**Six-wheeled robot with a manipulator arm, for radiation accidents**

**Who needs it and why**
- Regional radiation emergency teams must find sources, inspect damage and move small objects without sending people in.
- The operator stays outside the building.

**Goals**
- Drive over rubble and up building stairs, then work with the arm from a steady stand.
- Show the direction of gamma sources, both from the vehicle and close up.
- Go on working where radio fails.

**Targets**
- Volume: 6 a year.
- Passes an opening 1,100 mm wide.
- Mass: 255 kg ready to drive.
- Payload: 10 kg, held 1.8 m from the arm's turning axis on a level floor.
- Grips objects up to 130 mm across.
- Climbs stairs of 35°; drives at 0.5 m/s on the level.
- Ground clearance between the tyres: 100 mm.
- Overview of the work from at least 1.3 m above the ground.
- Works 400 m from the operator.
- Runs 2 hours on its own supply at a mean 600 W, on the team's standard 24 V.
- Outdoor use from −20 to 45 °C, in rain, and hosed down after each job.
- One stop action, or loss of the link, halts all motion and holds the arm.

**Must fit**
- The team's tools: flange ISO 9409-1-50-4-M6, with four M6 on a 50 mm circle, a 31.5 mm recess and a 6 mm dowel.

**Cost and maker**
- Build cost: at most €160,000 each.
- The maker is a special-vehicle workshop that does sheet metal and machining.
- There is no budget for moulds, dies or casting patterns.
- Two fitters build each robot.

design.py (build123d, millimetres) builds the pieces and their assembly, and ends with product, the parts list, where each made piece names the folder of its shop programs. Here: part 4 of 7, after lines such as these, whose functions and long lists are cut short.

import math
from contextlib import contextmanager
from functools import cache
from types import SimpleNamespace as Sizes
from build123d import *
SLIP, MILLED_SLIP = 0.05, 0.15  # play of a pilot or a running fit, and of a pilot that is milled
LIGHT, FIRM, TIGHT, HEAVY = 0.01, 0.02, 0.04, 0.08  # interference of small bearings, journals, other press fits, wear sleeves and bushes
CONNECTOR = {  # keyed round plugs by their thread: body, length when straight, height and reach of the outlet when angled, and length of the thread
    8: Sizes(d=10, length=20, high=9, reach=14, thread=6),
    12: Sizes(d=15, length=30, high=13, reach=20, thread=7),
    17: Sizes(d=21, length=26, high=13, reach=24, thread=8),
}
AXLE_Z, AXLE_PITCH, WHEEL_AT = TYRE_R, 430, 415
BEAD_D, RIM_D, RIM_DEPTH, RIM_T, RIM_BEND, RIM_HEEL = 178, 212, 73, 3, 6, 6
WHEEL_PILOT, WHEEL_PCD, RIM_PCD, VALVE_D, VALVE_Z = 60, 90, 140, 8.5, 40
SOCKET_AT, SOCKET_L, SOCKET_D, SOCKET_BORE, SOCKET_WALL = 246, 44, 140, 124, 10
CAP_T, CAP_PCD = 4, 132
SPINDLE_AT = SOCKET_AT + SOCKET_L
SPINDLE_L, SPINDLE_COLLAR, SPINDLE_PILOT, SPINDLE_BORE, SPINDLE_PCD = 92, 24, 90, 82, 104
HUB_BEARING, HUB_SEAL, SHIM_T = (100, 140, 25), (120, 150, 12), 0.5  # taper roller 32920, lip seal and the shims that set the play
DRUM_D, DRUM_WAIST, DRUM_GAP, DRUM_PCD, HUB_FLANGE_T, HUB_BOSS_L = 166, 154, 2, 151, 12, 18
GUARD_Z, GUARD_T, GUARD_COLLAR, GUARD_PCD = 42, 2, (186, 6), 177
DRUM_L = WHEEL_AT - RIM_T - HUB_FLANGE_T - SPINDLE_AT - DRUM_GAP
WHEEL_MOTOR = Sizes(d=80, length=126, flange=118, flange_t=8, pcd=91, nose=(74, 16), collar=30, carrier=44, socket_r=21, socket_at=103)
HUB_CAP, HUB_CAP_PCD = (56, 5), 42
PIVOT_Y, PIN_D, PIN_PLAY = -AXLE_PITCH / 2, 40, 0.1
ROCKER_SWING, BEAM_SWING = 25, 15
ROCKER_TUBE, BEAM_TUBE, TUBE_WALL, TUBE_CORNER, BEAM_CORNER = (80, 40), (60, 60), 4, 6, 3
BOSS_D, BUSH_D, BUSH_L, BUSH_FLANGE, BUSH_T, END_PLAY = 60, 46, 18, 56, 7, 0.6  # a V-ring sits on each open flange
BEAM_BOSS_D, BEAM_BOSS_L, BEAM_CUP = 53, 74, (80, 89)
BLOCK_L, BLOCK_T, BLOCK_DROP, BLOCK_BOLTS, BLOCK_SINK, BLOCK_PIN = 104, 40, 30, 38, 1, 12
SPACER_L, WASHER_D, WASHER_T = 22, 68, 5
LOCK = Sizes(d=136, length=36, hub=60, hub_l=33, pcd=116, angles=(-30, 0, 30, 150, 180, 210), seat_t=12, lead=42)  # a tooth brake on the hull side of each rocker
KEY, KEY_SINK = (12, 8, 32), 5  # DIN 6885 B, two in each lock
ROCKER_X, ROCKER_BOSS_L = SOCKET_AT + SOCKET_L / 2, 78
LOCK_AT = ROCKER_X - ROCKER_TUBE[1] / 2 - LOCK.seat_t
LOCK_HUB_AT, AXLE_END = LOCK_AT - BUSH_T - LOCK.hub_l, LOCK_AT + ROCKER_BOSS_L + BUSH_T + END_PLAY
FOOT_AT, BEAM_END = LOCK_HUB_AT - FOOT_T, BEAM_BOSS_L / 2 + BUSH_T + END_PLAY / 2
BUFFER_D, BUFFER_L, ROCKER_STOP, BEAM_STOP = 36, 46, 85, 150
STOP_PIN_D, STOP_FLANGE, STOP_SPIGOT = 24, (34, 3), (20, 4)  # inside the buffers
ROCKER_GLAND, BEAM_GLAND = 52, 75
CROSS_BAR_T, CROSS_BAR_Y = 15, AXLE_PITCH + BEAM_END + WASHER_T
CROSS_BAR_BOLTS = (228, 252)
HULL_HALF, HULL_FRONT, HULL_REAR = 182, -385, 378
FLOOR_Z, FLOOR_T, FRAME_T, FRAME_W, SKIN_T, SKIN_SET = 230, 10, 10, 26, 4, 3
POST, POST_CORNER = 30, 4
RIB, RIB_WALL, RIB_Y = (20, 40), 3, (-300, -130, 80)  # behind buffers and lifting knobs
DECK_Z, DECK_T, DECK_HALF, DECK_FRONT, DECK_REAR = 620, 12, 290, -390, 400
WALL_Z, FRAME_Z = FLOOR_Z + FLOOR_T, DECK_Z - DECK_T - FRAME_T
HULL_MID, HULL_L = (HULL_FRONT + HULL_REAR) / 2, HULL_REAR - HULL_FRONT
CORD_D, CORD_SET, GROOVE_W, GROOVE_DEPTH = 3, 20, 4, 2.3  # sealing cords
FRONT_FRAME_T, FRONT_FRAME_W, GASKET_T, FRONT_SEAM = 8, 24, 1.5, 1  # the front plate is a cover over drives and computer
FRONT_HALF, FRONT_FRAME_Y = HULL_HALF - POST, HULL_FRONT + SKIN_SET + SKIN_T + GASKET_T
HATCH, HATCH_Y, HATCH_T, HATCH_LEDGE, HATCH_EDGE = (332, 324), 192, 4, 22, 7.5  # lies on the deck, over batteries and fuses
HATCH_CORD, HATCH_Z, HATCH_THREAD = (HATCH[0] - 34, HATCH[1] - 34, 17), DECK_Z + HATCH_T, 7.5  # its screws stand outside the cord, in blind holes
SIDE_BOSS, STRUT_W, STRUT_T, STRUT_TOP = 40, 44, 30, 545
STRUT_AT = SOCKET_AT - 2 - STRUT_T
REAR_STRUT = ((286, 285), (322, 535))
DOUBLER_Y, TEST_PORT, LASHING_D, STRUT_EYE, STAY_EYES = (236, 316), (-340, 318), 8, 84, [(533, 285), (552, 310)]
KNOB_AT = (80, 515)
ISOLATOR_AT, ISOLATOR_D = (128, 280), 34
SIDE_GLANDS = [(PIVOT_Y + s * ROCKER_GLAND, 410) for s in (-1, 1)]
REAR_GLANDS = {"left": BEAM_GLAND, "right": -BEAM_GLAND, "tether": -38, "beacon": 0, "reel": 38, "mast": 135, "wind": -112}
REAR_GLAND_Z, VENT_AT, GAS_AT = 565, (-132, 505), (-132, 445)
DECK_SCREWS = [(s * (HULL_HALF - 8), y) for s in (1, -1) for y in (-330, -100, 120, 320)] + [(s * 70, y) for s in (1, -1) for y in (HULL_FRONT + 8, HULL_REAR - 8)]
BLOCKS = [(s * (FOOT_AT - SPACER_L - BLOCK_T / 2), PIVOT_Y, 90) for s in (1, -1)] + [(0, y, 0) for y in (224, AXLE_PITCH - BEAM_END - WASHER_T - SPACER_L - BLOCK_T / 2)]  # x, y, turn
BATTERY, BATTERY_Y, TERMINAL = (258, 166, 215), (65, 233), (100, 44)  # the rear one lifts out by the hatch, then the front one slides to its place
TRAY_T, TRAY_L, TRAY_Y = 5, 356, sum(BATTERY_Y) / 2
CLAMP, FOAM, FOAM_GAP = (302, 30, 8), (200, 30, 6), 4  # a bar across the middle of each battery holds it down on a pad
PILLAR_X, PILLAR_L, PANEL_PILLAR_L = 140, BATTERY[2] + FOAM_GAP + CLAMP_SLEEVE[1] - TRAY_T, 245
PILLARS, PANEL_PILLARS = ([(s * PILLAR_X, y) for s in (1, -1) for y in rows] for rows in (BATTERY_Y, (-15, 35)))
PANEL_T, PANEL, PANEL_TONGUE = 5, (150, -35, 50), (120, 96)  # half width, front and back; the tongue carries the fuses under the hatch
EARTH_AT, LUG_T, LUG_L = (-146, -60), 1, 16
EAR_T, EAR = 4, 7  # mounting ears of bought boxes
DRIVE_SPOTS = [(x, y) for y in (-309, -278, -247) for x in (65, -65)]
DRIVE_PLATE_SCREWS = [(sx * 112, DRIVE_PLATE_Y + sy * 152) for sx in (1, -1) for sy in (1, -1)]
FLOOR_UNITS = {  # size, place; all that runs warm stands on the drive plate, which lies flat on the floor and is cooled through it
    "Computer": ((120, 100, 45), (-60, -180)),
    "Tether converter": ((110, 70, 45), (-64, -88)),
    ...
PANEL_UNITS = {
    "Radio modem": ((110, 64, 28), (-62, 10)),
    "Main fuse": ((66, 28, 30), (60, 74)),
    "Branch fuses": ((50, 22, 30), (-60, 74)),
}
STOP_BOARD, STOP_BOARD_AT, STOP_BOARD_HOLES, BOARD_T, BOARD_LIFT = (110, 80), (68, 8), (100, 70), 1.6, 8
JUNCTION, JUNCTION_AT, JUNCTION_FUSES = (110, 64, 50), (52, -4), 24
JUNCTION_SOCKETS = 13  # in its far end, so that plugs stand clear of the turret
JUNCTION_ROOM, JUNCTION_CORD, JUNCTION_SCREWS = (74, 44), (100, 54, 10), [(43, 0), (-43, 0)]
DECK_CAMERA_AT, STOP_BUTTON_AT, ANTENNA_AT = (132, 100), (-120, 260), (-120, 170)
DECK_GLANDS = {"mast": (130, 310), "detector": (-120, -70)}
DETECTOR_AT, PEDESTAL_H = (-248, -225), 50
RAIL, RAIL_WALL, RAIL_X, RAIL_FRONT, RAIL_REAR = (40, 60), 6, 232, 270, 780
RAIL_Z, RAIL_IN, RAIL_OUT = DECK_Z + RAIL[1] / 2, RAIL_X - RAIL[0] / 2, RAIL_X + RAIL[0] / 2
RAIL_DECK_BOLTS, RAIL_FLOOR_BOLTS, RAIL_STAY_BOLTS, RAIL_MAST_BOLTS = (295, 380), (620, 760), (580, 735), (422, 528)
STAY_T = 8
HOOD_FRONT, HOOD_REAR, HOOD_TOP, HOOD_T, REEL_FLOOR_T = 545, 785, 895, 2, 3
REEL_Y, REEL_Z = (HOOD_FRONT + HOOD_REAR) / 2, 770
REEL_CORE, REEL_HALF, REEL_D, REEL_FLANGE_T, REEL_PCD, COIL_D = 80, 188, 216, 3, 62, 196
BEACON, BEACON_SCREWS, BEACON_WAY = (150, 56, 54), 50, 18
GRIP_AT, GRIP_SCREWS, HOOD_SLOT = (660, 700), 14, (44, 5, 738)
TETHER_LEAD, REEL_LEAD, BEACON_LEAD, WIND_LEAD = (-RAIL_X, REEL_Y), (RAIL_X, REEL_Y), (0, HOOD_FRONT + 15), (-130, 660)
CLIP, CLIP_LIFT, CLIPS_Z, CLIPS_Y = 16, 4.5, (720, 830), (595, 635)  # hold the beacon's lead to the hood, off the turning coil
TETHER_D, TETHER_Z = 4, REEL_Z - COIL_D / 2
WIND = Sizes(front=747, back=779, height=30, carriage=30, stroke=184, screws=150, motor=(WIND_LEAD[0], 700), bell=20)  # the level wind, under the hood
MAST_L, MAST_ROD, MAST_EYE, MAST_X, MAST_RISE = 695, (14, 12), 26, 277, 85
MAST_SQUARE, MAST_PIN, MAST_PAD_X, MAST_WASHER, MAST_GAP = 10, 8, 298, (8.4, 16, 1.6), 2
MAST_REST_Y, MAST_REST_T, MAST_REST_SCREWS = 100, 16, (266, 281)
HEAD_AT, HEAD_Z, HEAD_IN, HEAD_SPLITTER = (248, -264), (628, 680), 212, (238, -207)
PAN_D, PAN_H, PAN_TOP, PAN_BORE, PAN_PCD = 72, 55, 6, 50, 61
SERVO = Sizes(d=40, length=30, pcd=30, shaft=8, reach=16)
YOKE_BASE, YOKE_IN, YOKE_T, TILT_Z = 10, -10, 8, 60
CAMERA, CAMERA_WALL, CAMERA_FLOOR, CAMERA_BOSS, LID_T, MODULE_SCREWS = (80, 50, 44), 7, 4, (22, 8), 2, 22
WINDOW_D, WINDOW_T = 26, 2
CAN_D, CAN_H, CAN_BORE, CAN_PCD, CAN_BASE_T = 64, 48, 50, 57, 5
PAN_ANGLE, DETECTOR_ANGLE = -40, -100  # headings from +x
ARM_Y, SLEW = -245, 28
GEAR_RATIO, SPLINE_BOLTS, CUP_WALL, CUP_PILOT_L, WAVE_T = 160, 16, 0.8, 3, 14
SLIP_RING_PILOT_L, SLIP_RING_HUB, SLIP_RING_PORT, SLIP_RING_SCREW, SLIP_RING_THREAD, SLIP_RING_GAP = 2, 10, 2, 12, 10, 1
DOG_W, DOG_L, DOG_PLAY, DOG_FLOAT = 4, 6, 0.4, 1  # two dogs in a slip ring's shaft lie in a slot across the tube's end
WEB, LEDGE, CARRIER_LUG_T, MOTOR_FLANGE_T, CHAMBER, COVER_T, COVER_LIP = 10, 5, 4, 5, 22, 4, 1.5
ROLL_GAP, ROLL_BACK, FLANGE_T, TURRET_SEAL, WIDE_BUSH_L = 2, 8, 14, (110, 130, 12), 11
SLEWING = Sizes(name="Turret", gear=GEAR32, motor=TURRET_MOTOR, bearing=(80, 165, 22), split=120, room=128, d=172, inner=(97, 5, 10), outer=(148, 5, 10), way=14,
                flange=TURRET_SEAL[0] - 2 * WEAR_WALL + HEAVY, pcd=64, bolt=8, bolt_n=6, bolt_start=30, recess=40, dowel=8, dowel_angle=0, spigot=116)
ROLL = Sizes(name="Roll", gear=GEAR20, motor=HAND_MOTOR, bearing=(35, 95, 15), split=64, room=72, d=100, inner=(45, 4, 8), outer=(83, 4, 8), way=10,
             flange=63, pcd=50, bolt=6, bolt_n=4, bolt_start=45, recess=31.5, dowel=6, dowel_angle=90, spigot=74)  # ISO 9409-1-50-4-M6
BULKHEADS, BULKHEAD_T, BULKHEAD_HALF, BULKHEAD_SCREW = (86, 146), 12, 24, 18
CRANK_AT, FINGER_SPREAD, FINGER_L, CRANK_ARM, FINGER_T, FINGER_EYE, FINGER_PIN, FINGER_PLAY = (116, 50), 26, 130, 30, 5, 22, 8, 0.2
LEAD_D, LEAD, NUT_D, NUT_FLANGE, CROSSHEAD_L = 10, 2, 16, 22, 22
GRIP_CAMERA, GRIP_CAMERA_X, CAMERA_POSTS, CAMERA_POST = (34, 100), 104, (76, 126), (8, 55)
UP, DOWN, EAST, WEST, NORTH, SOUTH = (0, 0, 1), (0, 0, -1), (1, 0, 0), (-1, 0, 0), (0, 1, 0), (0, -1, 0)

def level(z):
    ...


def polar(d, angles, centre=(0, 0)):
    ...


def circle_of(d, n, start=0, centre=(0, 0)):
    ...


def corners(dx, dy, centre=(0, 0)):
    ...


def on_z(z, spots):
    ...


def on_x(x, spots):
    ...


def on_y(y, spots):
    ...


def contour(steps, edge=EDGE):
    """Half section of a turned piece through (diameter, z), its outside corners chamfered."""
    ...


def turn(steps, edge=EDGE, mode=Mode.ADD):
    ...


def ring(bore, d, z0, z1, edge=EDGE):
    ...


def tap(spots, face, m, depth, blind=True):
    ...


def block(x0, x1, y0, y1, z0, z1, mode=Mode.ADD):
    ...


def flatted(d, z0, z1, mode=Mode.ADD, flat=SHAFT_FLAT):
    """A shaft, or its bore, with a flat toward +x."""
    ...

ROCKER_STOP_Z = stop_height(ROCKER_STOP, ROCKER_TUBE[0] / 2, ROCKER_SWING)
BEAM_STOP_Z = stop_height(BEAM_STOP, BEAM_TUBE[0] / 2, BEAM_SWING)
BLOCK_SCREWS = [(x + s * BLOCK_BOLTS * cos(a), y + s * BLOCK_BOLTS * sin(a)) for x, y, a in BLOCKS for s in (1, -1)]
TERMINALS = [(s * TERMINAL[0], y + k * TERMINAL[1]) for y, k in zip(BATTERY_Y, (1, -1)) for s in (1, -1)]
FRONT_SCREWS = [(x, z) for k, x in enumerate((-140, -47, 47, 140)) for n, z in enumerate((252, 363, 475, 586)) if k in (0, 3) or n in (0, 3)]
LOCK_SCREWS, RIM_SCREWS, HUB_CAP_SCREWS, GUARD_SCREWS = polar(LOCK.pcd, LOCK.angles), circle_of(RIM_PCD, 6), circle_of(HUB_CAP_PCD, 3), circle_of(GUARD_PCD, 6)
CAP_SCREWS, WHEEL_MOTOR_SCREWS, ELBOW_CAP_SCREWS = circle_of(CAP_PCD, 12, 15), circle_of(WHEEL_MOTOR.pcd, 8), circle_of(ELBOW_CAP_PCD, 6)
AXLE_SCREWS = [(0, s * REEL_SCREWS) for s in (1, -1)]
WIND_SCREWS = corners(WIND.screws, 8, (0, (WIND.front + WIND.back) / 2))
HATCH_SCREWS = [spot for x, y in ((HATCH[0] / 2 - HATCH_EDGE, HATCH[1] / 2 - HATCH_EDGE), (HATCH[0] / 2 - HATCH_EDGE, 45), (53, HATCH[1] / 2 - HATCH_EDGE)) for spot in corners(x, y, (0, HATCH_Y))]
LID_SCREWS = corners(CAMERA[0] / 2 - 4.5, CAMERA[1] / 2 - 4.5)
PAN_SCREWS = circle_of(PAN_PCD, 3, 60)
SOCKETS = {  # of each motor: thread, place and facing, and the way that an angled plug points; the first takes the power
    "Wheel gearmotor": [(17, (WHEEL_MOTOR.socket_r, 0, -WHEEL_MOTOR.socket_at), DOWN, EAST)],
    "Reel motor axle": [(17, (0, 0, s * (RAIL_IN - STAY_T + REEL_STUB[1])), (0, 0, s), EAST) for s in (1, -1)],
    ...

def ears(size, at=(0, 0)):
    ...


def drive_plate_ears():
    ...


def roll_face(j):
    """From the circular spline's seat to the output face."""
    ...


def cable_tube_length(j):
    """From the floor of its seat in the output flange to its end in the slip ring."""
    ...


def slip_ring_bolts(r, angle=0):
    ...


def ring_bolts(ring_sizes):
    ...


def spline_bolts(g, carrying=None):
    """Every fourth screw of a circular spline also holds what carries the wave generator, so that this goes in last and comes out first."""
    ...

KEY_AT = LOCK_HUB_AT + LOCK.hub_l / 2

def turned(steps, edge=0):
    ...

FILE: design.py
def mast_shaft():
    rod, square = MAST_X - MAST_PAD_X, MAST_SQUARE - FIRM
    with BuildPart() as p:
        ring(0, 16, rod + MAST_ROD[1], 19.9, 0)
        ring(0, MAST_PIN - SLIP, rod - MAST_GAP - 10, rod, 0.3)
        with BuildSketch(level(rod)):
            Rectangle(square, square, rotation=45)
        extrude(amount=MAST_ROD[1])
    return p.part


def servo():
    with BuildPart() as p:
        turn([(0, -SERVO.length), (SERVO.d, -SERVO.length), (SERVO.d, 0), (SERVO.shaft + 0.1, 0), (SERVO.shaft + 0.1, -12), (0, -12)], 0.8)
        tap(on_z(0, circle_of(SERVO.pcd, 3)), UP, 3, 7, False)
    return p.part


def servo_shaft():
    with BuildPart() as p:
        ring(0, SERVO.shaft, -11.9, 6, 0)
        flatted(SERVO.shaft, 6, SERVO.reach)
    return p.part


def camera_module():
    with BuildPart() as p:
        block(-28, 26, -15, 15, 0, 34)
        with BuildSketch(Plane.YZ.offset(26)), Locations((0, CAMERA[2] / 2 - CAMERA_FLOOR)):
            Circle(11)
        extrude(amount=6)
        tap(on_z(0, [(s * MODULE_SCREWS, 0) for s in (1, -1)]), DOWN, 3, 7, False)
    return p.part


def gripper_camera():
    d, length = GRIP_CAMERA
    with BuildPart() as p:
        revolve(Plane((0, 0, d / 2), z_dir=EAST) * contour([(0, -length / 2), (d, -length / 2), (d, length / 2), (d - 8, length / 2), (d - 8, length / 2 - 8), (0, length / 2 - 8)], 1), Axis((0, 0, d / 2), EAST))
        block(CAMERA_POSTS[0] - GRIP_CAMERA_X - 7, CAMERA_POSTS[1] - GRIP_CAMERA_X + 7, -7, 7, 0, 8)
        tap(on_z(0, [(x - GRIP_CAMERA_X, 0) for x in CAMERA_POSTS]), DOWN, 4, 10, False)
    return p.part


def lead_screw():
    end = BULKHEADS[0] - BULKHEADS[1]
    return turned([(0, 9.9), (LEAD_D, 9.9), (LEAD_D, end + 1), (FINGER_PIN - SLIP, end + 1), (FINGER_PIN - SLIP, end - 10), (0, end - 10)], 0.3)


def lead_nut():
    return turned([(LEAD_D + 0.1, -3), (NUT_FLANGE, -3), (NUT_FLANGE, 0), (NUT_D - SLIP, 0), (NUT_D - SLIP, CROSSHEAD_L), (LEAD_D + 0.1, CROSSHEAD_L)], 0.3)


# ================================================================ the layout, in the order of assembly
places, bodies, joins, order, benches, screw_sizes = {}, {"hull": []}, [], [], [], {}
joints, couples, loops, stops, drives, cables, outlets = [], [], [], [], [], [], {}
FLIP = Rot(180, 0, 0)
SIDE_ON, END_ON = Plane.YZ.location, Plane.XZ.location


def xyz(v):
    return [round(c, 8) + 0.0 for c in v]


def point(frame, *at):
    return xyz((frame * Pos(*at)).position)


def way_of(frame, way=UP):
    return xyz((frame * Pos(*way)).position - frame.position)


def facing(frame, spots, face=UP):
    return [frame * Plane(p, z_dir=face).location for p in spots]


def name_copy(piece, body, place):
    places.setdefault(piece, []).append(place)
    bodies.setdefault(body, []).append(name := f"{piece}-{len(places[piece])}")
    return name


def step(names, way, far):
    how = {"in_place": way} if isinstance(way, str) else {"from": list(way), "travel": far} if far else {}
    (benches[-1] if benches else order).append({"put": names, **how})
    return names


def put(piece, body, place, way=UP, far=0):
    """One copy, which comes along 'way' of its own frame."""
    return step([name_copy(piece, body, place)], way if isinstance(way, str) else way_of(place, way), far)[0]


def put_all(piece, body, spots, way=UP, far=0):
    return step([name_copy(piece, body, place) for place in spots], way_of(spots[0], way), far)


def put_unit(piece, other, body, other_body, place, way=UP, far=0, spin=Location()):
    """The fixed and the moving part of a bought unit."""
    return step([name_copy(piece, body, place), name_copy(other, other_body, place * spin)], way_of(place, way), far)


def screws(kind, m, length, body, frame, spots, face=UP, far=0, singly=False, dry=False):
    """With thread lock, which also seals the hull's through holes; those that go into plastics are 'dry'."""
    screw_sizes[piece := f"{kind} screw M{m}x{length}" + " dry" * dry] = (kind, m, length, dry)
    for batch in [[spot] for spot in spots] if singly else [spots]:
        put_all(piece, body, facing(frame, batch, face), UP, far or length + 2)


def put_panel_part(piece, m, place, wall):
    put(piece, "hull", place, UP, 50)
    put(f"Panel nut M{m}", "hull", place * Pos(0, 0, -wall - 4) * Rot(0, 0, 90), DOWN, 42)


def plug_in(motor, body, k=0, name=None, piece=None, straight=False):
    """A plug into a socket of the motor's last copy; its lead is found by 'name'."""
    m, spot, face, toward = SOCKETS[motor][k]
    c, toward = CONNECTOR[m], None if straight else toward
    frame = places[motor][-1] * (Plane(spot, toward, face) if toward else Plane(spot, z_dir=face)).location
    put(piece or f"{'Angled' if toward else 'Straight'} connector M{m}", body, frame, UP, c.length + c.thread)
    outlets[name or motor, k] = frame * (Pos(c.reach, 0, c.high) * Rot(0, 90, 0) if toward else Pos(0, 0, c.length))


def join(how, first, *others):
    joins.extend([other, first, how] for other in others)


@contextmanager
def aside(name, way, far):
    benches.append([])
    yield
    order.append({"group": name, "steps": benches.pop()})
    step(["@" + name], way, far)


def hinge(name, on, moves, frame, way=UP, **more):
    joints.append({"name": name, "type": "hinge", "on": on, "moves": moves, "at": point(frame, 0, 0, 0), "axis": way_of(frame, way), **more})


def driven(joint, by, rated, peak, speed, brake=True):
    drives.append({"joint": joint, "by": by, "rated": rated, "peak": peak, "speed": speed, "brake": brake})


def bearing(name, housing, shaft, place, way, far):
    """Outer ring in a housing and inner ring on a shaft, each given as its body."""
    return put_unit(name + " outer ring", name + " inner ring", housing, shaft, place, way, far)


HOME, DECK, DECK_UNDER = Location(), Pos(0, 0, DECK_Z), Pos(0, 0, DECK_Z - DECK_T)
SIDES = {1: "left", -1: "right"}


def flank(side, y, z, at=0):
    """A frame whose z points out of that side of the robot."""
    return Pos(side * at, y, z) * Rot(0, 90 * side, 0)


def lay_buffers(spots):
    pins = put_all("Stop pin", "hull", spots, UP, 20)
    buffers = put_all("Buffer", "hull", [spot * Pos(0, 0, STOP_FLANGE[1]) for spot in spots], UP, BUFFER_L)
    for pin, buffer in zip(pins, buffers):
        join("glue", pin, buffer)
    return buffers


def lay_hull():
    skin = HULL_HALF - SKIN_SET
    floor = put("Hull floor", "hull", Pos(0, 0, FLOOR_Z))
    join("weld", floor, put("Battery frame", "hull", Pos(0, TRAY_Y, WALL_Z), UP, 20))
    posts = put_all("Corner post", "hull", [Pos(x, y, WALL_Z) * Rot(0, 0, 180 * (x > 0)) for x, y in corners(HULL_HALF - POST / 2, HULL_L / 2 - POST / 2, (0, HULL_MID))], UP, 20)
    walls = [put("Hull side", "hull", Pos(skin - SKIN_T, 0, 0) * SIDE_ON, UP, 20), put("Hull side", "hull", Pos(-skin, 0, 0) * SIDE_ON, DOWN, 20),
             put("Rear plate", "hull", Pos(0, HULL_REAR - SKIN_SET, 0) * END_ON, DOWN, 20), put("Front frame", "hull", Pos(0, FRONT_FRAME_Y + FRONT_FRAME_T, 0) * END_ON, UP, 20)]
    join("weld", floor, *posts, *walls)  # TIG, sealed all round; the front frame from inside
    for wall, pair in zip(walls, ((0, 1), (2, 3), (0, 2), (1, 3))):
        join("weld", wall, *[posts[k] for k in pair])
    ribs = []
    for side, wall in zip(SIDES, walls):
        ribs += put_all("Wall rib", "hull", [Pos(side * (skin - SKIN_T - RIB[0] / 2), y, WALL_Z) * Rot(0, 0, 180 * (side > 0)) for y in RIB_Y], UP, 20)
        join("weld", wall, *ribs[-len(RIB_Y):])
    join("weld", floor, *ribs)
    join("weld", put("Top frame", "hull", Pos(0, 0, FRAME_Z), UP, 20), *posts, *walls, *ribs)
    buffers = [(PIVOT_Y + s * ROCKER_STOP, ROCKER_STOP_Z) for s in (1, -1)]
    for side, wall in zip(SIDES, walls):
        join("weld", wall, put("Side doubler", "hull", Pos(side * (skin + SKIN_SET / 2) - SKIN_SET / 2, 0, 0) * SIDE_ON, (0, 0, side), 20))
        join("weld", wall, *put_all("Long boss", "hull", [flank(side, y, z, skin) for y, z in (*REAR_STRUT, KNOB_AT)], UP, 20))
        join("weld", wall, *put_all("Stop boss", "hull", [flank(side, y, z, skin) for y, z in buffers], UP, 20))
        join("weld", wall, put("Short boss", "hull", flank(side, PIVOT_Y, STRUT_TOP, skin), UP, 20))
    blocks = [Pos(x, y, AXLE_Z) * Rot(0, 0, a) * END_ON for x, y, a in BLOCKS]
    blocks = put_all("Pivot block", "hull", blocks, SOUTH, 20)
    screws("Countersunk", 10, 30, "hull", HOME, on_z(WALL_Z, BLOCK_SCREWS), UP, 400)
    axle = put("Cross axle", "hull", flank(1, PIVOT_Y, AXLE_Z), UP, 2 * AXLE_END)
    put("Beam pin", "hull", Plane((0, BLOCKS[2][1] - BLOCK_T / 2, AXLE_Z), EAST, NORTH).location, UP, 200)
    for holder, (x, y, _) in zip(blocks, BLOCKS):
        join("press", holder, put("Spring pin", "hull", Pos(x, y, AXLE_Z - BLOCK_DROP + 1), DOWN, 65))
    spacer = Plane((0, BLOCKS[3][1] + BLOCK_T / 2, AXLE_Z), EAST, NORTH).location
    put("Pivot spacer", "hull", spacer, UP, 125)
    put("Thrust washer", "hull", spacer * Pos(0, 0, SPACER_L), UP, 100)
    (y0, z0), (y1, z1) = REAR_STRUT
    for side in SIDES:
        out, outer = (side, 0, 0), STRUT_AT + STRUT_T
        put("Pivot spacer", "hull", flank(side, PIVOT_Y, AXLE_Z, FOOT_AT - SPACER_L), UP, 165)
        put("Front strut", "hull", Plane((side * STRUT_AT, PIVOT_Y, AXLE_Z), (0, side, 0), out).location, UP, 145)
        for s in (1, -1):
            join("glue", axle, put("Parallel key", "hull", Plane((side * KEY_AT, PIVOT_Y + s * (PIN_D / 2 - KEY_SINK), AXLE_Z), EAST, (0, s, 0)).location, UP, 20))  # retaining compound
        put("Rear strut", "hull", Plane((side * outer, y0, z0), (0, side * (z1 - z0), side * (y0 - y1)), out).location, UP, 20)
        put("Lifting knob", "hull", flank(side, *KNOB_AT, outer), UP, 20)
        screws("Cap", 10, 35, "hull", HOME, on_x(side * (outer - 10.5), [(PIVOT_Y, STRUT_TOP)]) + on_x(side * (outer + STRUT_T - 10.5), [*REAR_STRUT, KNOB_AT]), out)
        lay_buffers([flank(side, y, z, outer) for y, z in buffers])
        screws("Cap", 10, 75, "hull", HOME, on_x(side * (outer + BUFFER_L), buffers), out)
        put_all("Cable gland", "hull", [flank(side, y, z, skin) for y, z in SIDE_GLANDS], UP, 12)
        screws("Button", 6, 10, "hull", HOME, on_x(side * skin, [TEST_PORT]), out)
    put_all("Cable gland", "hull", [Plane((x, HULL_REAR - SKIN_SET, z), EAST, NORTH).location for x, z in [GAS_AT, *[(x, REAR_GLAND_Z) for x in REAR_GLANDS.values()]]], UP, 12)
    put("Vent plug", "hull", Plane((VENT_AT[0], HULL_REAR - SKIN_SET, VENT_AT[1]), EAST, NORTH).location, UP, 12)


def lay_wheel_drive(name, carrier, axle, clock, capped):
    """Spindle, bearings, drum and gearmotor of one wheel; the frame's z points outward along its axle, and the motor's socket lies at the angle 'clock'."""
    root, m = axle * Pos(0, 0, SPINDLE_AT), WHEEL_MOTOR
    spindle = put("Spindle", carrier, root, UP, 20)
    join("press", spindle, put("Hub wear sleeve", carrier, root * Pos(0, 0, 1), UP, SPINDLE_L))
    screws("Cap", 8, 25, carrier, root, on_z(-SOCKET_WALL, circle_of(SPINDLE_PCD, 6)), DOWN, 62, not capped)
    with aside(name + " drum", way_of(axle), DRUM_L):  # cups and seal are pressed home into the warmed drum on the bench, each from its own end
        drum = put("Hub drum", name, root * Pos(0, 0, DRUM_GAP))
        inboard = bearing("Wheel bearing", name, carrier, root * Pos(0, 0, SPINDLE_COLLAR), DOWN, 60)
        seal = put("Hub seal", name, root * Pos(0, 0, DRUM_GAP + 1), DOWN, 20)
        outboard = bearing("Wheel bearing", name, carrier, root * Pos(0, 0, SPINDLE_L - SHIM_T) * FLIP, DOWN, 60)
        guard = root * Pos(0, 0, DRUM_GAP + GUARD_Z - GUARD_T)
        put("Stone guard", name, guard, DOWN, GUARD_Z + 5)
        screws("Button", 4, 8, name, guard, on_z(0, GUARD_SCREWS), DOWN)
    join("press", drum, seal, inboard[0], outboard[0])
    put("Wheel shim", carrier, root * Pos(0, 0, SPINDLE_L - SHIM_T), UP, 30)
    place = root * Pos(0, 0, SPINDLE_L) * Rot(0, 0, clock)
    with aside(name + " motor", way_of(axle), m.length + 30):
        motor = put_unit("Wheel gearmotor", "Wheel gearmotor shaft", carrier, name, place, spin=Rot(0, 0, -clock))
        if not capped:  # the beam has no opening, so its cable is drawn out by the spindle, plugged in, and drawn back
            plug_in("Wheel gearmotor", carrier, name=name, straight=True)
    screws("Cap", 5, 12, carrier, root, on_z(SPINDLE_L + m.flange_t - 4, WHEEL_MOTOR_SCREWS))
    flange = root * Pos(0, 0, DRUM_GAP + DRUM_L)
    with aside(name + " flange", way_of(axle), 50):
        put("Hub flange", name, flange)
        put("Hub O-ring", name, flange * Pos(0, 0, -4.05), "opened")
    screws("Cap", 6, 16, name, flange, on_z(HUB_FLANGE_T - 6.5, circle_of(DRUM_PCD, 6, 30)))
    put("Hub cap", name, flange * Pos(0, 0, HUB_FLANGE_T + HUB_BOSS_L), UP, 10)
    screws("Countersunk", 4, 12, name, flange, on_z(HUB_FLANGE_T + HUB_BOSS_L + HUB_CAP[1], HUB_CAP_SCREWS))
    if capped:
        plug_in("Wheel gearmotor", carrier, name=name)
        cap = axle * Pos(0, 0, SOCKET_AT)
        with aside(name + " cap", way_of(axle, DOWN), 20):
            put("Socket cap", carrier, cap)
            put("Cap O-ring", carrier, cap * Pos(0, 0, 4.05), "opened")
        screws("Countersunk", 3, 10, carrier, cap, on_z(-CAP_T, CAP_SCREWS), DOWN)
    hinge(name, carrier, name, axle * Pos(0, 0, WHEEL_AT), UP if way_of(axle)[0] > 0 else DOWN)
    driven(name, motor, 120, 200, 180)


def lay_bushes(body, boss, middle, length, open_ends):
    """Their grease grooves lie toward the frame's x, off the loaded side."""
    for k, frame in enumerate((middle * FLIP, middle)):
        bush = put("Pivot bush", body, frame * Pos(0, 0, length / 2), UP, BUSH_L + 5)
        join("press", boss, bush)
        if k < open_ends:
            join("press", bush, put("V-ring", body, frame * Pos(0, 0, length / 2), UP, 12))


AXLES = {f"{SIDES[s]} {where} wheel": flank(s, k * AXLE_PITCH, AXLE_Z) for s in SIDES for k, where in ((-1, "front"), (0, "middle"), (1, "rear"))}


def lay_suspension():
    for side, hand in SIDES.items():
        body, middle = hand + " rocker", flank(side, PIVOT_Y, AXLE_Z, ROCKER_X)
        root = Plane((side * (LOCK_AT + ROCKER_BOSS_L), PIVOT_Y, AXLE_Z), UP, (-side, 0, 0)).location
        with aside(body, (side, 0, 0), 150):
            tube = put("Rocker tube", body, Plane((side * ROCKER_X, PIVOT_Y, AXLE_Z), UP, (0, side, 0)).location)
            boss = put("Rocker boss", body, root, UP, ROCKER_BOSS_L)
            sockets = [put("Drive socket", body, AXLES[f"{hand} {where} wheel"] * Pos(0, 0, SOCKET_AT) * Rot(0, 0, a), SOUTH, 40) for where, a in (("front", 0), ("middle", 180))]
            join("weld", tube, boss, *sockets)
            lay_bushes(body, boss, root * Pos(0, 0, ROCKER_BOSS_L / 2) * Rot(0, 0, 90), ROCKER_BOSS_L, 1)  # the lock closes the inner end
            join("press", boss, put("Cable bush", body, root * Pos(0, -LOCK.lead, ROCKER_BOSS_L - LOCK.seat_t - TUBE_WALL - 1), UP, 20))
            put_all("Cable gland", body, [Pos(side * ROCKER_X, PIVOT_Y + s * ROCKER_GLAND, AXLE_Z + ROCKER_TUBE[0] / 2) for s in (1, -1)], UP, 12)
            lock = put_unit("Rocker lock", "Rocker lock hub", body, "hull", root * Pos(0, 0, ROCKER_BOSS_L), UP, LOCK.length + 10)
            screws("Cap", 8, 35, body, root, on_z(ROCKER_BOSS_L + 23.5, LOCK_SCREWS))
            for where, clock in (("front", 90), ("middle", -90)):
                lay_wheel_drive(f"{hand} {where} wheel", body, AXLES[f"{hand} {where} wheel"], clock, True)
        end = flank(side, PIVOT_Y, AXLE_Z, AXLE_END)
        put("End washer", "hull", end, UP, 10)
        put("Grease bolt M10x25", "hull", end * Pos(0, 0, WASHER_T), UP, 27)
        # Springs set the lock, for arm work, stairs and parking; released, it lets the rocker follow the ground.
        hinge(body, "hull", body, middle, UP if side > 0 else DOWN, range=[-ROCKER_SWING, ROCKER_SWING], holds_by=lock)
        first = 1 if side > 0 else 3
        stops.extend({"joint": body, "at": s * ROCKER_SWING, "between": [tube, f"Buffer-{first + k}"]} for k, s in enumerate((1, -1)))
    middle = Plane((0, AXLE_PITCH, AXLE_Z), EAST, NORTH).location
    with aside("rear beam", NORTH, 120):
        tube = put("Beam tube", "rear beam", Plane((0, AXLE_PITCH, AXLE_Z), UP, EAST).location)
        boss = put("Beam boss", "rear beam", middle * Pos(0, 0, -BEAM_BOSS_L / 2), UP, 80)
        join("weld", tube, boss, *[put("Beam flange", "rear beam", AXLES[hand + " rear wheel"] * Pos(0, 0, SOCKET_AT) * Rot(0, 0, 90 - 90 * s), UP, 20) for s, hand in SIDES.items()])
        lay_bushes("rear beam", boss, middle, BEAM_BOSS_L, 2)
        put_all("Cable gland", "rear beam", [Pos(s * BEAM_GLAND, AXLE_PITCH, AXLE_Z + BEAM_TUBE[0] / 2) for s in (1, -1)], UP, 12)
        for s, hand in SIDES.items():
            lay_wheel_drive(hand + " rear wheel", "rear beam", AXLES[hand + " rear wheel"], 90 - 90 * s, False)
    hinge("rear beam", "hull", "rear beam", middle, range=[-BEAM_SWING, BEAM_SWING], holds_by="load")  # swings freely, and the ground sets it
    bar, spots = Pos(0, CROSS_BAR_Y + CROSS_BAR_T, 0) * END_ON, [(s * BEAM_STOP, BEAM_STOP_Z) for s in (1, -1)]
    put("End washer", "hull", middle * Pos(0, 0, BEAM_END), UP, 10)
    with aside("cross bar", NORTH, 80):
        put("Cross bar", "hull", bar)
        buffers = lay_buffers(facing(bar, on_z(CROSS_BAR_T, spots)))
        screws("Cap", 10, 75, "hull", bar, on_z(CROSS_BAR_T + BUFFER_L, spots))
        put_all("Lock nut M10", "hull", facing(bar, on_z(0, spots), DOWN), UP, 20)
        for side in SIDES:
            put("Stay", "hull", Pos(side * (RAIL_IN - STAY_T / 2) - STAY_T / 2, 0, 0) * SIDE_ON, (0, 0, side), 10)
            screws("Cap", 6, 20, "hull", HOME, on_x(side * RAIL_IN, [(CROSS_BAR_Y + CROSS_BAR_T / 2, z) for z in CROSS_BAR_BOLTS]), (side, 0, 0))
    put("Grease bolt M10x40", "hull", facing(bar, [(0, AXLE_Z, 0)], DOWN)[0], UP, 42)
    stops.extend({"joint": "rear beam", "at": s * BEAM_SWING, "between": [tube, buffer]} for s, buffer in zip((-1, 1), buffers))


def lay_wheels():
    for name, axle in AXLES.items():
        middle = axle * Pos(0, 0, WHEEL_AT)
        with aside(name, way_of(axle), 130):
            inner = put("Rim half", name, middle * FLIP)
            rubber = put("Tyre", name, middle, UP, 180)
            outer = put("Rim half", name, middle, UP, 100)
            join("press", rubber, inner, outer)  # the air in the tube presses the beads onto the rim
            screws("Button", 6, 16, name, middle, on_z(-RIM_T, RIM_SCREWS), DOWN)  # these hold the halves together, and can't be taken out while the wheel is on its hub
            put_all("Lock nut M6", name, facing(middle, on_z(RIM_T, RIM_SCREWS)), UP, 15)
            valve = facing(middle, [(0, BEAD_D / 2, VALVE_Z)], SOUTH)[0]
            join("press", outer, put("Tyre valve", name, valve, UP, 14))  # the stem is one with the tube, and is fed through the rim with it
        screws("Cap", 8, 16, name, middle, on_z(RIM_T, circle_of(WHEEL_PCD, 6)))


DRIVE_Z, PANEL_Z = WALL_Z + PANEL_T, WALL_Z + TRAY_T + PANEL_PILLAR_L + PANEL_T
FRONT = Pos(0, FRONT_FRAME_Y, 0) * END_ON


def lay_electrics():
    with aside("drives", UP, 400):
        put("Drive plate", "hull", Pos(0, 0, WALL_Z))  # on thermal paste, over floor that is left bare
        put_all("Wheel drive", "hull", [Pos(x, y, DRIVE_Z) for x, y in DRIVE_SPOTS], UP, 20)
        step([name_copy(piece, "hull", Pos(*at, DRIVE_Z)) for piece, (_, at) in FLOOR_UNITS.items()], UP, 20)
        screws("Cap", 4, 8, "hull", HOME, on_z(DRIVE_Z + EAR_T, drive_plate_ears()))
    screws("Cap", 6, 12, "hull", HOME, on_z(DRIVE_Z, DRIVE_PLATE_SCREWS))
    put_panel_part("Isolator switch", 22, FRONT * Pos(*ISOLATOR_AT), FRONT_FRAME_T)
    put("Earth lug", "hull", Pos(*EARTH_AT, WALL_Z) * Rot(0, 0, -90), UP, 400)  # on a spot that is left bare
    screws("Cap", 6, 10, "hull", HOME, [(*EARTH_AT, WALL_Z + LUG_T)], UP, 400)
    batteries = [put("Battery", "hull", Pos(0, y, WALL_Z) * Rot(0, 0, a), UP, 400) for y, a in zip(BATTERY_Y, (180, 0))]
    put_all("Battery pillar", "hull", [Pos(x, y, WALL_Z + TRAY_T) * Rot(0, 0, 90) for x, y in PILLARS], UP, 400)
    put_all("Panel pillar", "hull", [Pos(x, y, WALL_Z + TRAY_T) * Rot(0, 0, 90) for x, y in PANEL_PILLARS], UP, 400)
    top, bar = WALL_Z + BATTERY[2], WALL_Z + TRAY_T + PILLAR_L
    for k, at in enumerate(TERMINALS):
        join("press", batteries[k // 2], put("Terminal boot", "hull", Pos(*at, top), UP, 20))
    for k, y in enumerate(BATTERY_Y):
        with aside(f"battery clamp {k + 1}", UP, 200):
            clamp = put("Battery clamp", "hull", Pos(0, y, bar))
            cover = put("Clamp sleeve", "hull", Pos(0, y, bar), EAST, CLAMP[0])
            join("press", clamp, cover)  # shrunk on
            join("glue", cover, put("Battery pad", "hull", Pos(0, y, top), DOWN, 10))
    screws("Cap", 8, 20, "hull", HOME, on_z(bar + CLAMP[2], PILLARS))
    pillars = corners(STOP_BOARD_HOLES[0] / 2, STOP_BOARD_HOLES[1] / 2, STOP_BOARD_AT)
    with aside("power panel", UP, 200):
        put("Power panel", "hull", Pos(0, 0, PANEL_Z - PANEL_T))
        step([name_copy(piece, "hull", Pos(*at, PANEL_Z)) for piece, (_, at) in PANEL_UNITS.items()], UP, 20)
        screws("Cap", 4, 8, "hull", HOME, on_z(PANEL_Z + EAR_T, [e for size, at in PANEL_UNITS.values() for e in ears(size, at)]))
        put_all("Board pillar", "hull", [Pos(x, y, PANEL_Z) for x, y in pillars], UP, 10)
        put("Stop board", "hull", Pos(*STOP_BOARD_AT, PANEL_Z + BOARD_LIFT), UP, 20)
        screws("Cap", 3, 6, "hull", HOME, on_z(PANEL_Z + BOARD_LIFT + BOARD_T, pillars))
    screws("Cap", 8, 16, "hull", HOME, on_z(PANEL_Z, PANEL_PILLARS))


def lay_front_plate():
    """Goes on last, once the harness is on its terminals."""
    plug_in("Turret motor", "hull")
    put("Front gasket", "hull", FRONT, UP, 30)
    put("Front plate", "hull", FRONT * Pos(0, 0, GASKET_T), UP, 30)
    screws("Countersunk", 4, 12, "hull", FRONT, on_z(GASKET_T + SKIN_T, FRONT_SCREWS))


SPLINE_SCREW, CARRIER_SCREW, BOSS_SCREW = {3: 12, 4: 12, 5: 16, 6: 20}, {4: 16, 5: 20, 6: 25}, {5: 16, 6: 16, 8: 20, 10: 25}  # lengths by thread


def lay_spline(g, body, frame, under_heads):
    put(f"Circular spline {g.name}", body, frame, DOWN, g.length + 10)
    screws("Cap", g.bolt, SPLINE_SCREW[g.bolt], body, frame, on_z(under_heads, spline_bolts(g, False)))


def lay_flexspline(g, body, frame):
    cup = put(f"Flexspline {g.name}", body, frame, UP, g.length)
    screws("Cap", g.boss_bolt, BOSS_SCREW[g.boss_bolt], body, frame, on_z(g.boss_t - g.length, circle_of(g.boss_pcd, g.boss_n)), UP, g.length + 20)
    return cup


def over_tube(j, far):
    """How far a piece of a roll joint comes, if it may have to pass along a cable tube."""
    return cable_tube_length(j) + 10 if j.motor.slip_ring else far


def slip_ring_frame(j, frame):
    return frame * Pos(0, 0, WEB + j.motor.length) * Rot(0, 0, j.motor.slip_ring.angle)

def lay_roll_output(j, on, moves, fixed, out):
    face = -roll_face(j)
    flange = put(j.name + " flange", moves, out)
    if j is SLEWING:
        join("press", flange, put("Turret wear sleeve", moves, out * Pos(0, 0, face), DOWN, 20))
    if j is ROLL:
        join("press", flange, put("Wide cable bush", moves, out * Pos(0, 0, face + 6), DOWN, 20))
    put_unit(j.name + " bearing outer ring", j.name + " bearing inner ring", on, moves, fixed * Pos(0, 0, face + FLANGE_T), UP, 40, fixed.inverse() * out)
    m = j.inner[1]
    screws("Cap", m, 25 if j is SLEWING else 20, moves, out, on_z(face + FLANGE_T + j.bearing[2] - m - 0.5, ring_bolts(j.inner)))
    cup = lay_flexspline(j.gear, moves, out)
    if r := j.motor.slip_ring:
        tube = put(j.name + " cable tube", moves, slip_ring_frame(j, out) * Pos(0, 0, DOG_L - cable_tube_length(j)), UP, j.gear.length + r.tube_seat)
        join("glue", flange, tube)  # slow epoxy, which cures once the slip ring centres the far end; it carries only the brushes' drag
    return flange, cup


def put_motor(joint, case_body, rotor, place, far):
    name = joint.capitalize() + " motor"
    return put_unit(name, name + " shaft", case_body, rotor, place, UP, far)


def lay_roll_housing(j, on, fixed):
    put(j.name + " housing", on, fixed)
    lay_spline(j.gear, on, fixed, WEB - j.gear.bolt - 0.5)


def lay_roll_motor(j, name, on, fixed):
    """The motor brings the wave generator into the flexspline, turning slowly."""
    g, rotor = j.gear, name + " rotor"
    with aside(name + " motor", way_of(fixed), over_tube(j, g.length + 20)):
        motor = put_motor(name, on, rotor, fixed * Pos(0, 0, WEB), 0)
        wave = put(f"{'Hollow wave' if j.motor.way else 'Wave'} generator {g.name}", rotor, fixed, DOWN, g.length + 10)
    join("glue", motor[1], wave)  # retaining compound; the flat carries the torque
    screws("Cap", g.bolt, 20 if g.bolt < 4 else 25, on, fixed, on_z(WEB + MOTOR_FLANGE_T, spline_bolts(g, True)))
    hinge(rotor, on, rotor, fixed, DOWN)
    return motor, wave


def lay_slip_ring(j, on, moves, fixed, out):
    """The shaft's lead goes through the cable tube first; then the dogs enter the tube's slot, and the case its seat in the motor."""
    r, place = j.motor.slip_ring, slip_ring_frame(j, fixed)
    put_unit(j.name + " slip ring", j.name + " slip ring shaft", on, moves, place, UP, 20, fixed.inverse() * out)
    screws("Cap", r.bolt, SLIP_RING_SCREW, on, place, on_z(EAR_T, slip_ring_bolts(r)), UP, r.length + SLIP_RING_SCREW)
    outlets[j.name + " slip ring", 0] = place * Pos(r.d / 2 - SLIP_RING_PORT, 0, r.outlet) * Rot(0, 90, 0)
    outlets[j.name + " slip ring shaft", 0] = place * Pos(0, 0, DOG_L + DOG_FLOAT) * FLIP


def geared(name, rotor, wave, cup):
    couples.append({"follows": rotor, "drive": name, "ratio": -GEAR_RATIO, "between": [wave, cup], "unit": True})


def lay_flange_dowel(j, body, out, flange):
    x, y = polar(j.pcd, [j.dowel_angle])[0]
    join("press", flange, put(f"Dowel {j.dowel}x16", body, out * Pos(x, y, 9 - 16 - roll_face(j)), DOWN, 12))


def lay_roll(j, name, on, moves, seat_frame, angle, limit, rating):
    """A forearm or gripper roll joint; x of the frame points forward from the face that carries it."""
    axis = Rot(0, -90, 0)
    fixed, out = seat_frame * Pos(ROLL_BACK, 0, 0) * axis, seat_frame * Pos(ROLL_BACK, 0, 0) * Rot(angle, 0, 0) * axis
    with aside(name + " drive", way_of(fixed, DOWN), 110):
        lay_roll_housing(j, on, fixed)
        with aside(name + " output", way_of(fixed, DOWN), over_tube(j, 50)):
            flange, cup = lay_roll_output(j, on, moves, fixed, out)
        motor, wave = lay_roll_motor(j, name, on, fixed)
        if j.motor.slip_ring:
            lay_slip_ring(j, on, moves, fixed, out)
    screws("Cap", j.outer[1], 70, on, fixed, on_z(FLANGE_T - roll_face(j), ring_bolts(j.outer)), DOWN)
    for k in range(len(SOCKETS[piece := name.capitalize() + " motor"])):
        plug_in(piece, on, k)
    lay_flange_dowel(j, moves, out, flange)
    hinge(name, on, moves, fixed * Pos(0, 0, FLANGE_T - roll_face(j)), DOWN, range=[-limit - angle, limit - angle])
    geared(name, name + " rotor", wave, cup)
    driven(name, motor, *rating)


def lay_pan_unit(name, on, moves, frame, angle):
    """A servo in its housing; gives the frame of what it turns."""
    with aside(name + " unit", UP, 20):
        put("Pan housing", on, frame)
        servo_parts = put_unit("Servo", "Servo shaft", on, moves, frame * Pos(0, 0, PAN_H - PAN_TOP), DOWN, PAN_H + 20, Rot(0, 0, angle))
        screws("Cap", 3, 8, on, frame, on_z(PAN_H - 3, circle_of(SERVO.pcd, 3)))
    screws("Cap", 4, 60, on, frame, on_z(PAN_H - 4.5, PAN_SCREWS))
    return servo_parts, frame * Pos(0, 0, PAN_H + 1) * Rot(0, 0, angle)


def lay_camera(body, frame, case, lid):
    """Case, window, module and lid; the module's screws follow."""
    join("glue", put(case, body, frame), put("Camera window", body, frame * Pos(CAMERA[0] / 2 - WINDOW_T, 0, CAMERA[2] / 2) * Rot(0, 90, 0), UP, 10))
    put("Camera module", body, frame * Pos(0, 0, CAMERA_FLOOR), UP, CAMERA[2])
    put(lid, body, frame * Pos(0, 0, CAMERA[2]), UP, 10)
    screws("Button", 3, 8, body, frame, on_z(CAMERA[2] + LID_T, LID_SCREWS))


ARM = Pos(0, ARM_Y, 0) * Rot(0, 0, -90 - SLEW)
TURRET_Z = DECK_Z + FLANGE_T - DECK_T
MODULE_SPOTS = [(s * MODULE_SCREWS, 0) for s in (1, -1)]


def lay_deck():
    """Mating faces without a cord or an O-ring, here and in the joints, are closed with flange sealant."""
    put("Deck seal", "hull", Pos(0, HULL_MID, FRAME_Z + FRAME_T - GROOVE_DEPTH), UP, 10)
    j, seat_z = SLEWING, TURRET_Z - roll_face(SLEWING)
    fixed, out = Pos(0, ARM_Y, seat_z) * FLIP, ARM * Pos(0, 0, seat_z) * FLIP
    with aside("deck", UP, 260):
        deck = put("Deck", "hull", DECK_UNDER)
        join("press", deck, put("Turret seal", "hull", Pos(0, ARM_Y, DECK_Z) * FLIP, DOWN, 20))
        with aside("turret output", DOWN, 40):
            flange, cup = lay_roll_output(j, "hull", "turret", fixed, out)
        with aside("turret drive", DOWN, cable_tube_length(j)):
            lay_roll_housing(j, "hull", fixed)
        screws("Cap", j.outer[1], 85, "hull", fixed, on_z(ROLL_BACK, ring_bolts(j.outer)))
        motor, wave = lay_roll_motor(j, "turret", "hull", fixed)
        lay_slip_ring(j, "hull", "turret", fixed, out)
        box = DECK * Pos(*JUNCTION_AT)
        with aside("junction box", UP, 10):
            put("Junction box", "hull", box)
            put("Junction seal", "hull", box * Pos(0, 0, GROOVE_DEPTH - CORD_D), DOWN, 10)
        put_all("Fuse holder", "hull", facing(box, on_y(-JUNCTION[1] / 2, [(s * JUNCTION_FUSES, JUNCTION[2] / 2) for s in (1, -1)]), SOUTH), UP, 15)
        put_all("Deck socket", "hull", facing(box, on_x(-JUNCTION[0] / 2, [(s * JUNCTION_SOCKETS, JUNCTION[2] / 2) for s in (1, -1)]), WEST), UP, 15)
        put("Pedestal", "hull", DECK * Pos(*DETECTOR_AT), UP, 10)
        put("Mast rest", "hull", DECK * Pos(0, MAST_REST_Y) * END_ON, NORTH, 10)
        under = [(JUNCTION_AT[0] + x, JUNCTION_AT[1]) for x, _ in JUNCTION_SCREWS] + circle_of(PAN_PCD, 3, 0, DETECTOR_AT) + [(x, MAST_REST_Y) for x in MAST_REST_SCREWS]
        screws("Cap", 4, 20, "hull", DECK_UNDER, on_z(0, under), DOWN)
        put("Cable gland", "hull", DECK * Pos(*DECK_GLANDS["detector"]), UP, 12)
        put_all("Rail", "hull", [Plane((s * RAIL_X, 0, RAIL_Z), EAST, NORTH).location for s in (1, -1)], SOUTH, 10)
        screws("Cap", 6, 20, "hull", DECK_UNDER, [(s * RAIL_X, y, 0) for s in (1, -1) for y in RAIL_DECK_BOLTS], DOWN)
    screws("Countersunk", 6, 20, "hull", DECK, on_z(0, DECK_SCREWS))
    lay_flange_dowel(j, "turret", out, flange)
    hinge("turret", "hull", "turret", Pos(0, ARM_Y, DECK_Z - DECK_T), range=[SLEW - 170, SLEW + 170])
    geared("turret", "turret rotor", wave, cup)
    driven("turret", motor, 200, 480, 15)
    servo_parts, head = lay_pan_unit("search detector", "hull", "search detector", DECK * Pos(*DETECTOR_AT, PEDESTAL_H), DETECTOR_ANGLE)
    hub = SERVO.reach - PAN_TOP - 1
    with aside("search detector", UP, 20):
        can = put("Detector can", "search detector", head * Pos(0, 0, hub + CAN_BASE_T))
        join("glue", can, put("Search detector", "search detector", head * Pos(0, 0, hub + CAN_BASE_T), DOWN, CAN_H))
        put("Detector base", "search detector", head, DOWN, 10)
        screws("Cap", 3, 10, "search detector", head, on_z(hub, circle_of(CAN_PCD, 3, 60)), DOWN)
    screws("Set", 4, 8, "search detector", head, [(CAMERA_BOSS[0] / 2, 0, hub / 2)], EAST)
    hinge("search detector", "hull", "search detector", head, range=[-180, 180])
    driven("search detector", servo_parts, 2, 4, 30, False)


def lay_hatch():
    put("Hatch seal", "hull", DECK * Pos(0, HATCH_Y, -GROOVE_DEPTH), UP, 10)
    top = Pos(0, 0, HATCH_Z)
    camera = top * Pos(*DECK_CAMERA_AT) * Rot(0, 0, -90)
    with aside("hatch", UP, 70):
        put("Hatch", "hull", DECK)
        with aside("deck camera", UP, 20):
            lay_camera("hull", camera, "Deck camera case", "Deck camera lid")
            join("press", "Deck camera case-1", put("Cable bush", "hull", camera * Pos(0, 0, -CAMERA_BOSS[1]), DOWN, 16))
        screws("Cap", 3, 14, "hull", camera, on_z(-HATCH_T, MODULE_SPOTS), DOWN, dry=True)
        put("Cable gland", "hull", top * Pos(*DECK_GLANDS["mast"]), UP, 12)
        put_panel_part("Stop button", 22, top * Pos(*STOP_BUTTON_AT), HATCH_T)
        put_panel_part("Antenna", 16, top * Pos(*ANTENNA_AT), HATCH_T)
    screws("Countersunk", 4, 10, "hull", top, on_z(0, HATCH_SCREWS))


def lay_reel():
    for side in SIDES:
        screws("Cap", 6, 16, "hull", HOME, on_x(side * (RAIL_IN - STAY_T), [(y, RAIL_Z) for y in RAIL_STAY_BOLTS]), (-side, 0, 0))
    floor = put("Reel floor", "hull", Pos(0, 0, DECK_Z - REEL_FLOOR_T), NORTH, 120)
    join("snap", floor, *put_all("Grommet", "hull", [DECK * Pos(*at, -REEL_FLOOR_T) * FLIP for at in (TETHER_LEAD, REEL_LEAD, BEACON_LEAD, WIND_LEAD)], UP, 8))
    put_all("Cable gland", "hull", [DECK * Pos(*at, RAIL[1]) for at in (TETHER_LEAD, REEL_LEAD)], UP, 12)
    screws("Button", 6, 10, "hull", HOME, [(s * RAIL_X, y, DECK_Z - REEL_FLOOR_T) for s in (1, -1) for y in RAIL_FLOOR_BOLTS], DOWN)
    wind = put_unit("Level wind", "Level wind carriage", "hull", "level wind", DECK, UP, 200)
    screws("Button", 5, 12, "hull", DECK, on_z(-REEL_FLOOR_T, WIND_SCREWS), DOWN)
    plug_in("Level wind", "hull")
    axle = flank(1, REEL_Y, REEL_Z)
    with aside("reel", UP, 160):
        motor = put_unit("Reel motor axle", "Reel motor drum", "hull", "reel", axle)
        for end in (axle, axle * FLIP):
            put("Reel flange", "reel", end * Pos(0, 0, REEL_HALF), UP, 30)
            screws("Button", 5, 12, "reel", end, on_z(REEL_HALF + REEL_FLANGE_T, circle_of(REEL_PCD, 4)))
        put("Tether coil", "reel", axle * Pos(0, 0, -REEL_HALF), "wound")
    for side in SIDES:
        screws("Cap", 5, 16, "hull", flank(side, REEL_Y, REEL_Z), on_z(RAIL_IN, AXLE_SCREWS))
    plug_in("Reel motor axle", "hull")
    plug_in("Reel motor axle", "hull", 1, piece="Tether connector")
    hinge("reel", "hull", "reel", axle)
    driven("reel", motor, 6, 12, 900)
    with aside("hood", UP, 290):
        front = put("Hood front", "hull", Pos(0, HOOD_FRONT, DECK_Z))
        back = put("Hood back", "hull", Pos(0, HOOD_REAR, 0) * END_ON, DOWN, 20)
        ends = [put("Hood side", "hull", Pos(RAIL_OUT, 0, 0) * SIDE_ON, UP, 20), put("Hood side", "hull", Pos(-RAIL_OUT - HOOD_T, 0, 0) * SIDE_ON, DOWN, 20)]
        join("weld", front, back, *ends)
        join("weld", back, *ends)
        join("glue", front, *put_all("Cable clip", "hull", [Plane((0, HOOD_FRONT + HOOD_T, z), EAST, NORTH).location for z in CLIPS_Z], UP, 10),
             *put_all("Cable clip", "hull", [Pos(0, y, HOOD_TOP - HOOD_T) * FLIP for y in CLIPS_Y], UP, 10))
        put("Beacon", "hull", Pos(0, REEL_Y, HOOD_TOP), UP, 10)
        screws("Button", 5, 12, "hull", HOME, [(s * BEACON_SCREWS, REEL_Y, HOOD_TOP - HOOD_T) for s in (1, -1)], DOWN, dry=True)
        for side in SIDES:
            grip = Plane((side * (RAIL_OUT + HOOD_T), *GRIP_AT), (0, side, 0), (side, 0, 0)).location
            put("Hood grip", "hull", grip, UP, 10)
            screws("Button", 4, 10, "hull", grip, [(s * GRIP_SCREWS, 0, -HOOD_T) for s in (1, -1)], DOWN, dry=True)
    for side in SIDES:
        screws("Button", 6, 10, "hull", HOME, on_x(side * (RAIL_OUT + HOOD_T), [(y, RAIL_Z) for y in RAIL_STAY_BOLTS]), (side, 0, 0))
    mouth = Plane((0, WIND.back, TETHER_Z), EAST, NORTH).location
    put("Fairlead", "level wind", mouth, UP, 40)
    # The controller moves the carriage on by the tether's diameter for each turn of the reel.
    joints.append({"name": "level wind", "type": "slide", "on": "hull", "moves": "level wind", "at": point(mouth, 0, 0, 0), "axis": EAST, "range": [-WIND.stroke, WIND.stroke]})
    stops.extend({"joint": "level wind", "at": s * WIND.stroke, "between": wind} for s in (1, -1))
    driven("level wind", wind, 200, 400, 20, False)


HEAD_FRAME = Pos(*HEAD_AT, HEAD_Z[1])
YOKE_FRAME = HEAD_FRAME * Pos(0, 0, PAN_H + 1) * Rot(0, 0, PAN_ANGLE - 90)
TILT_FRAME = YOKE_FRAME * Plane((YOKE_IN + 1 + CAMERA_BOSS[1], 0, TILT_Z), NORTH, EAST).location
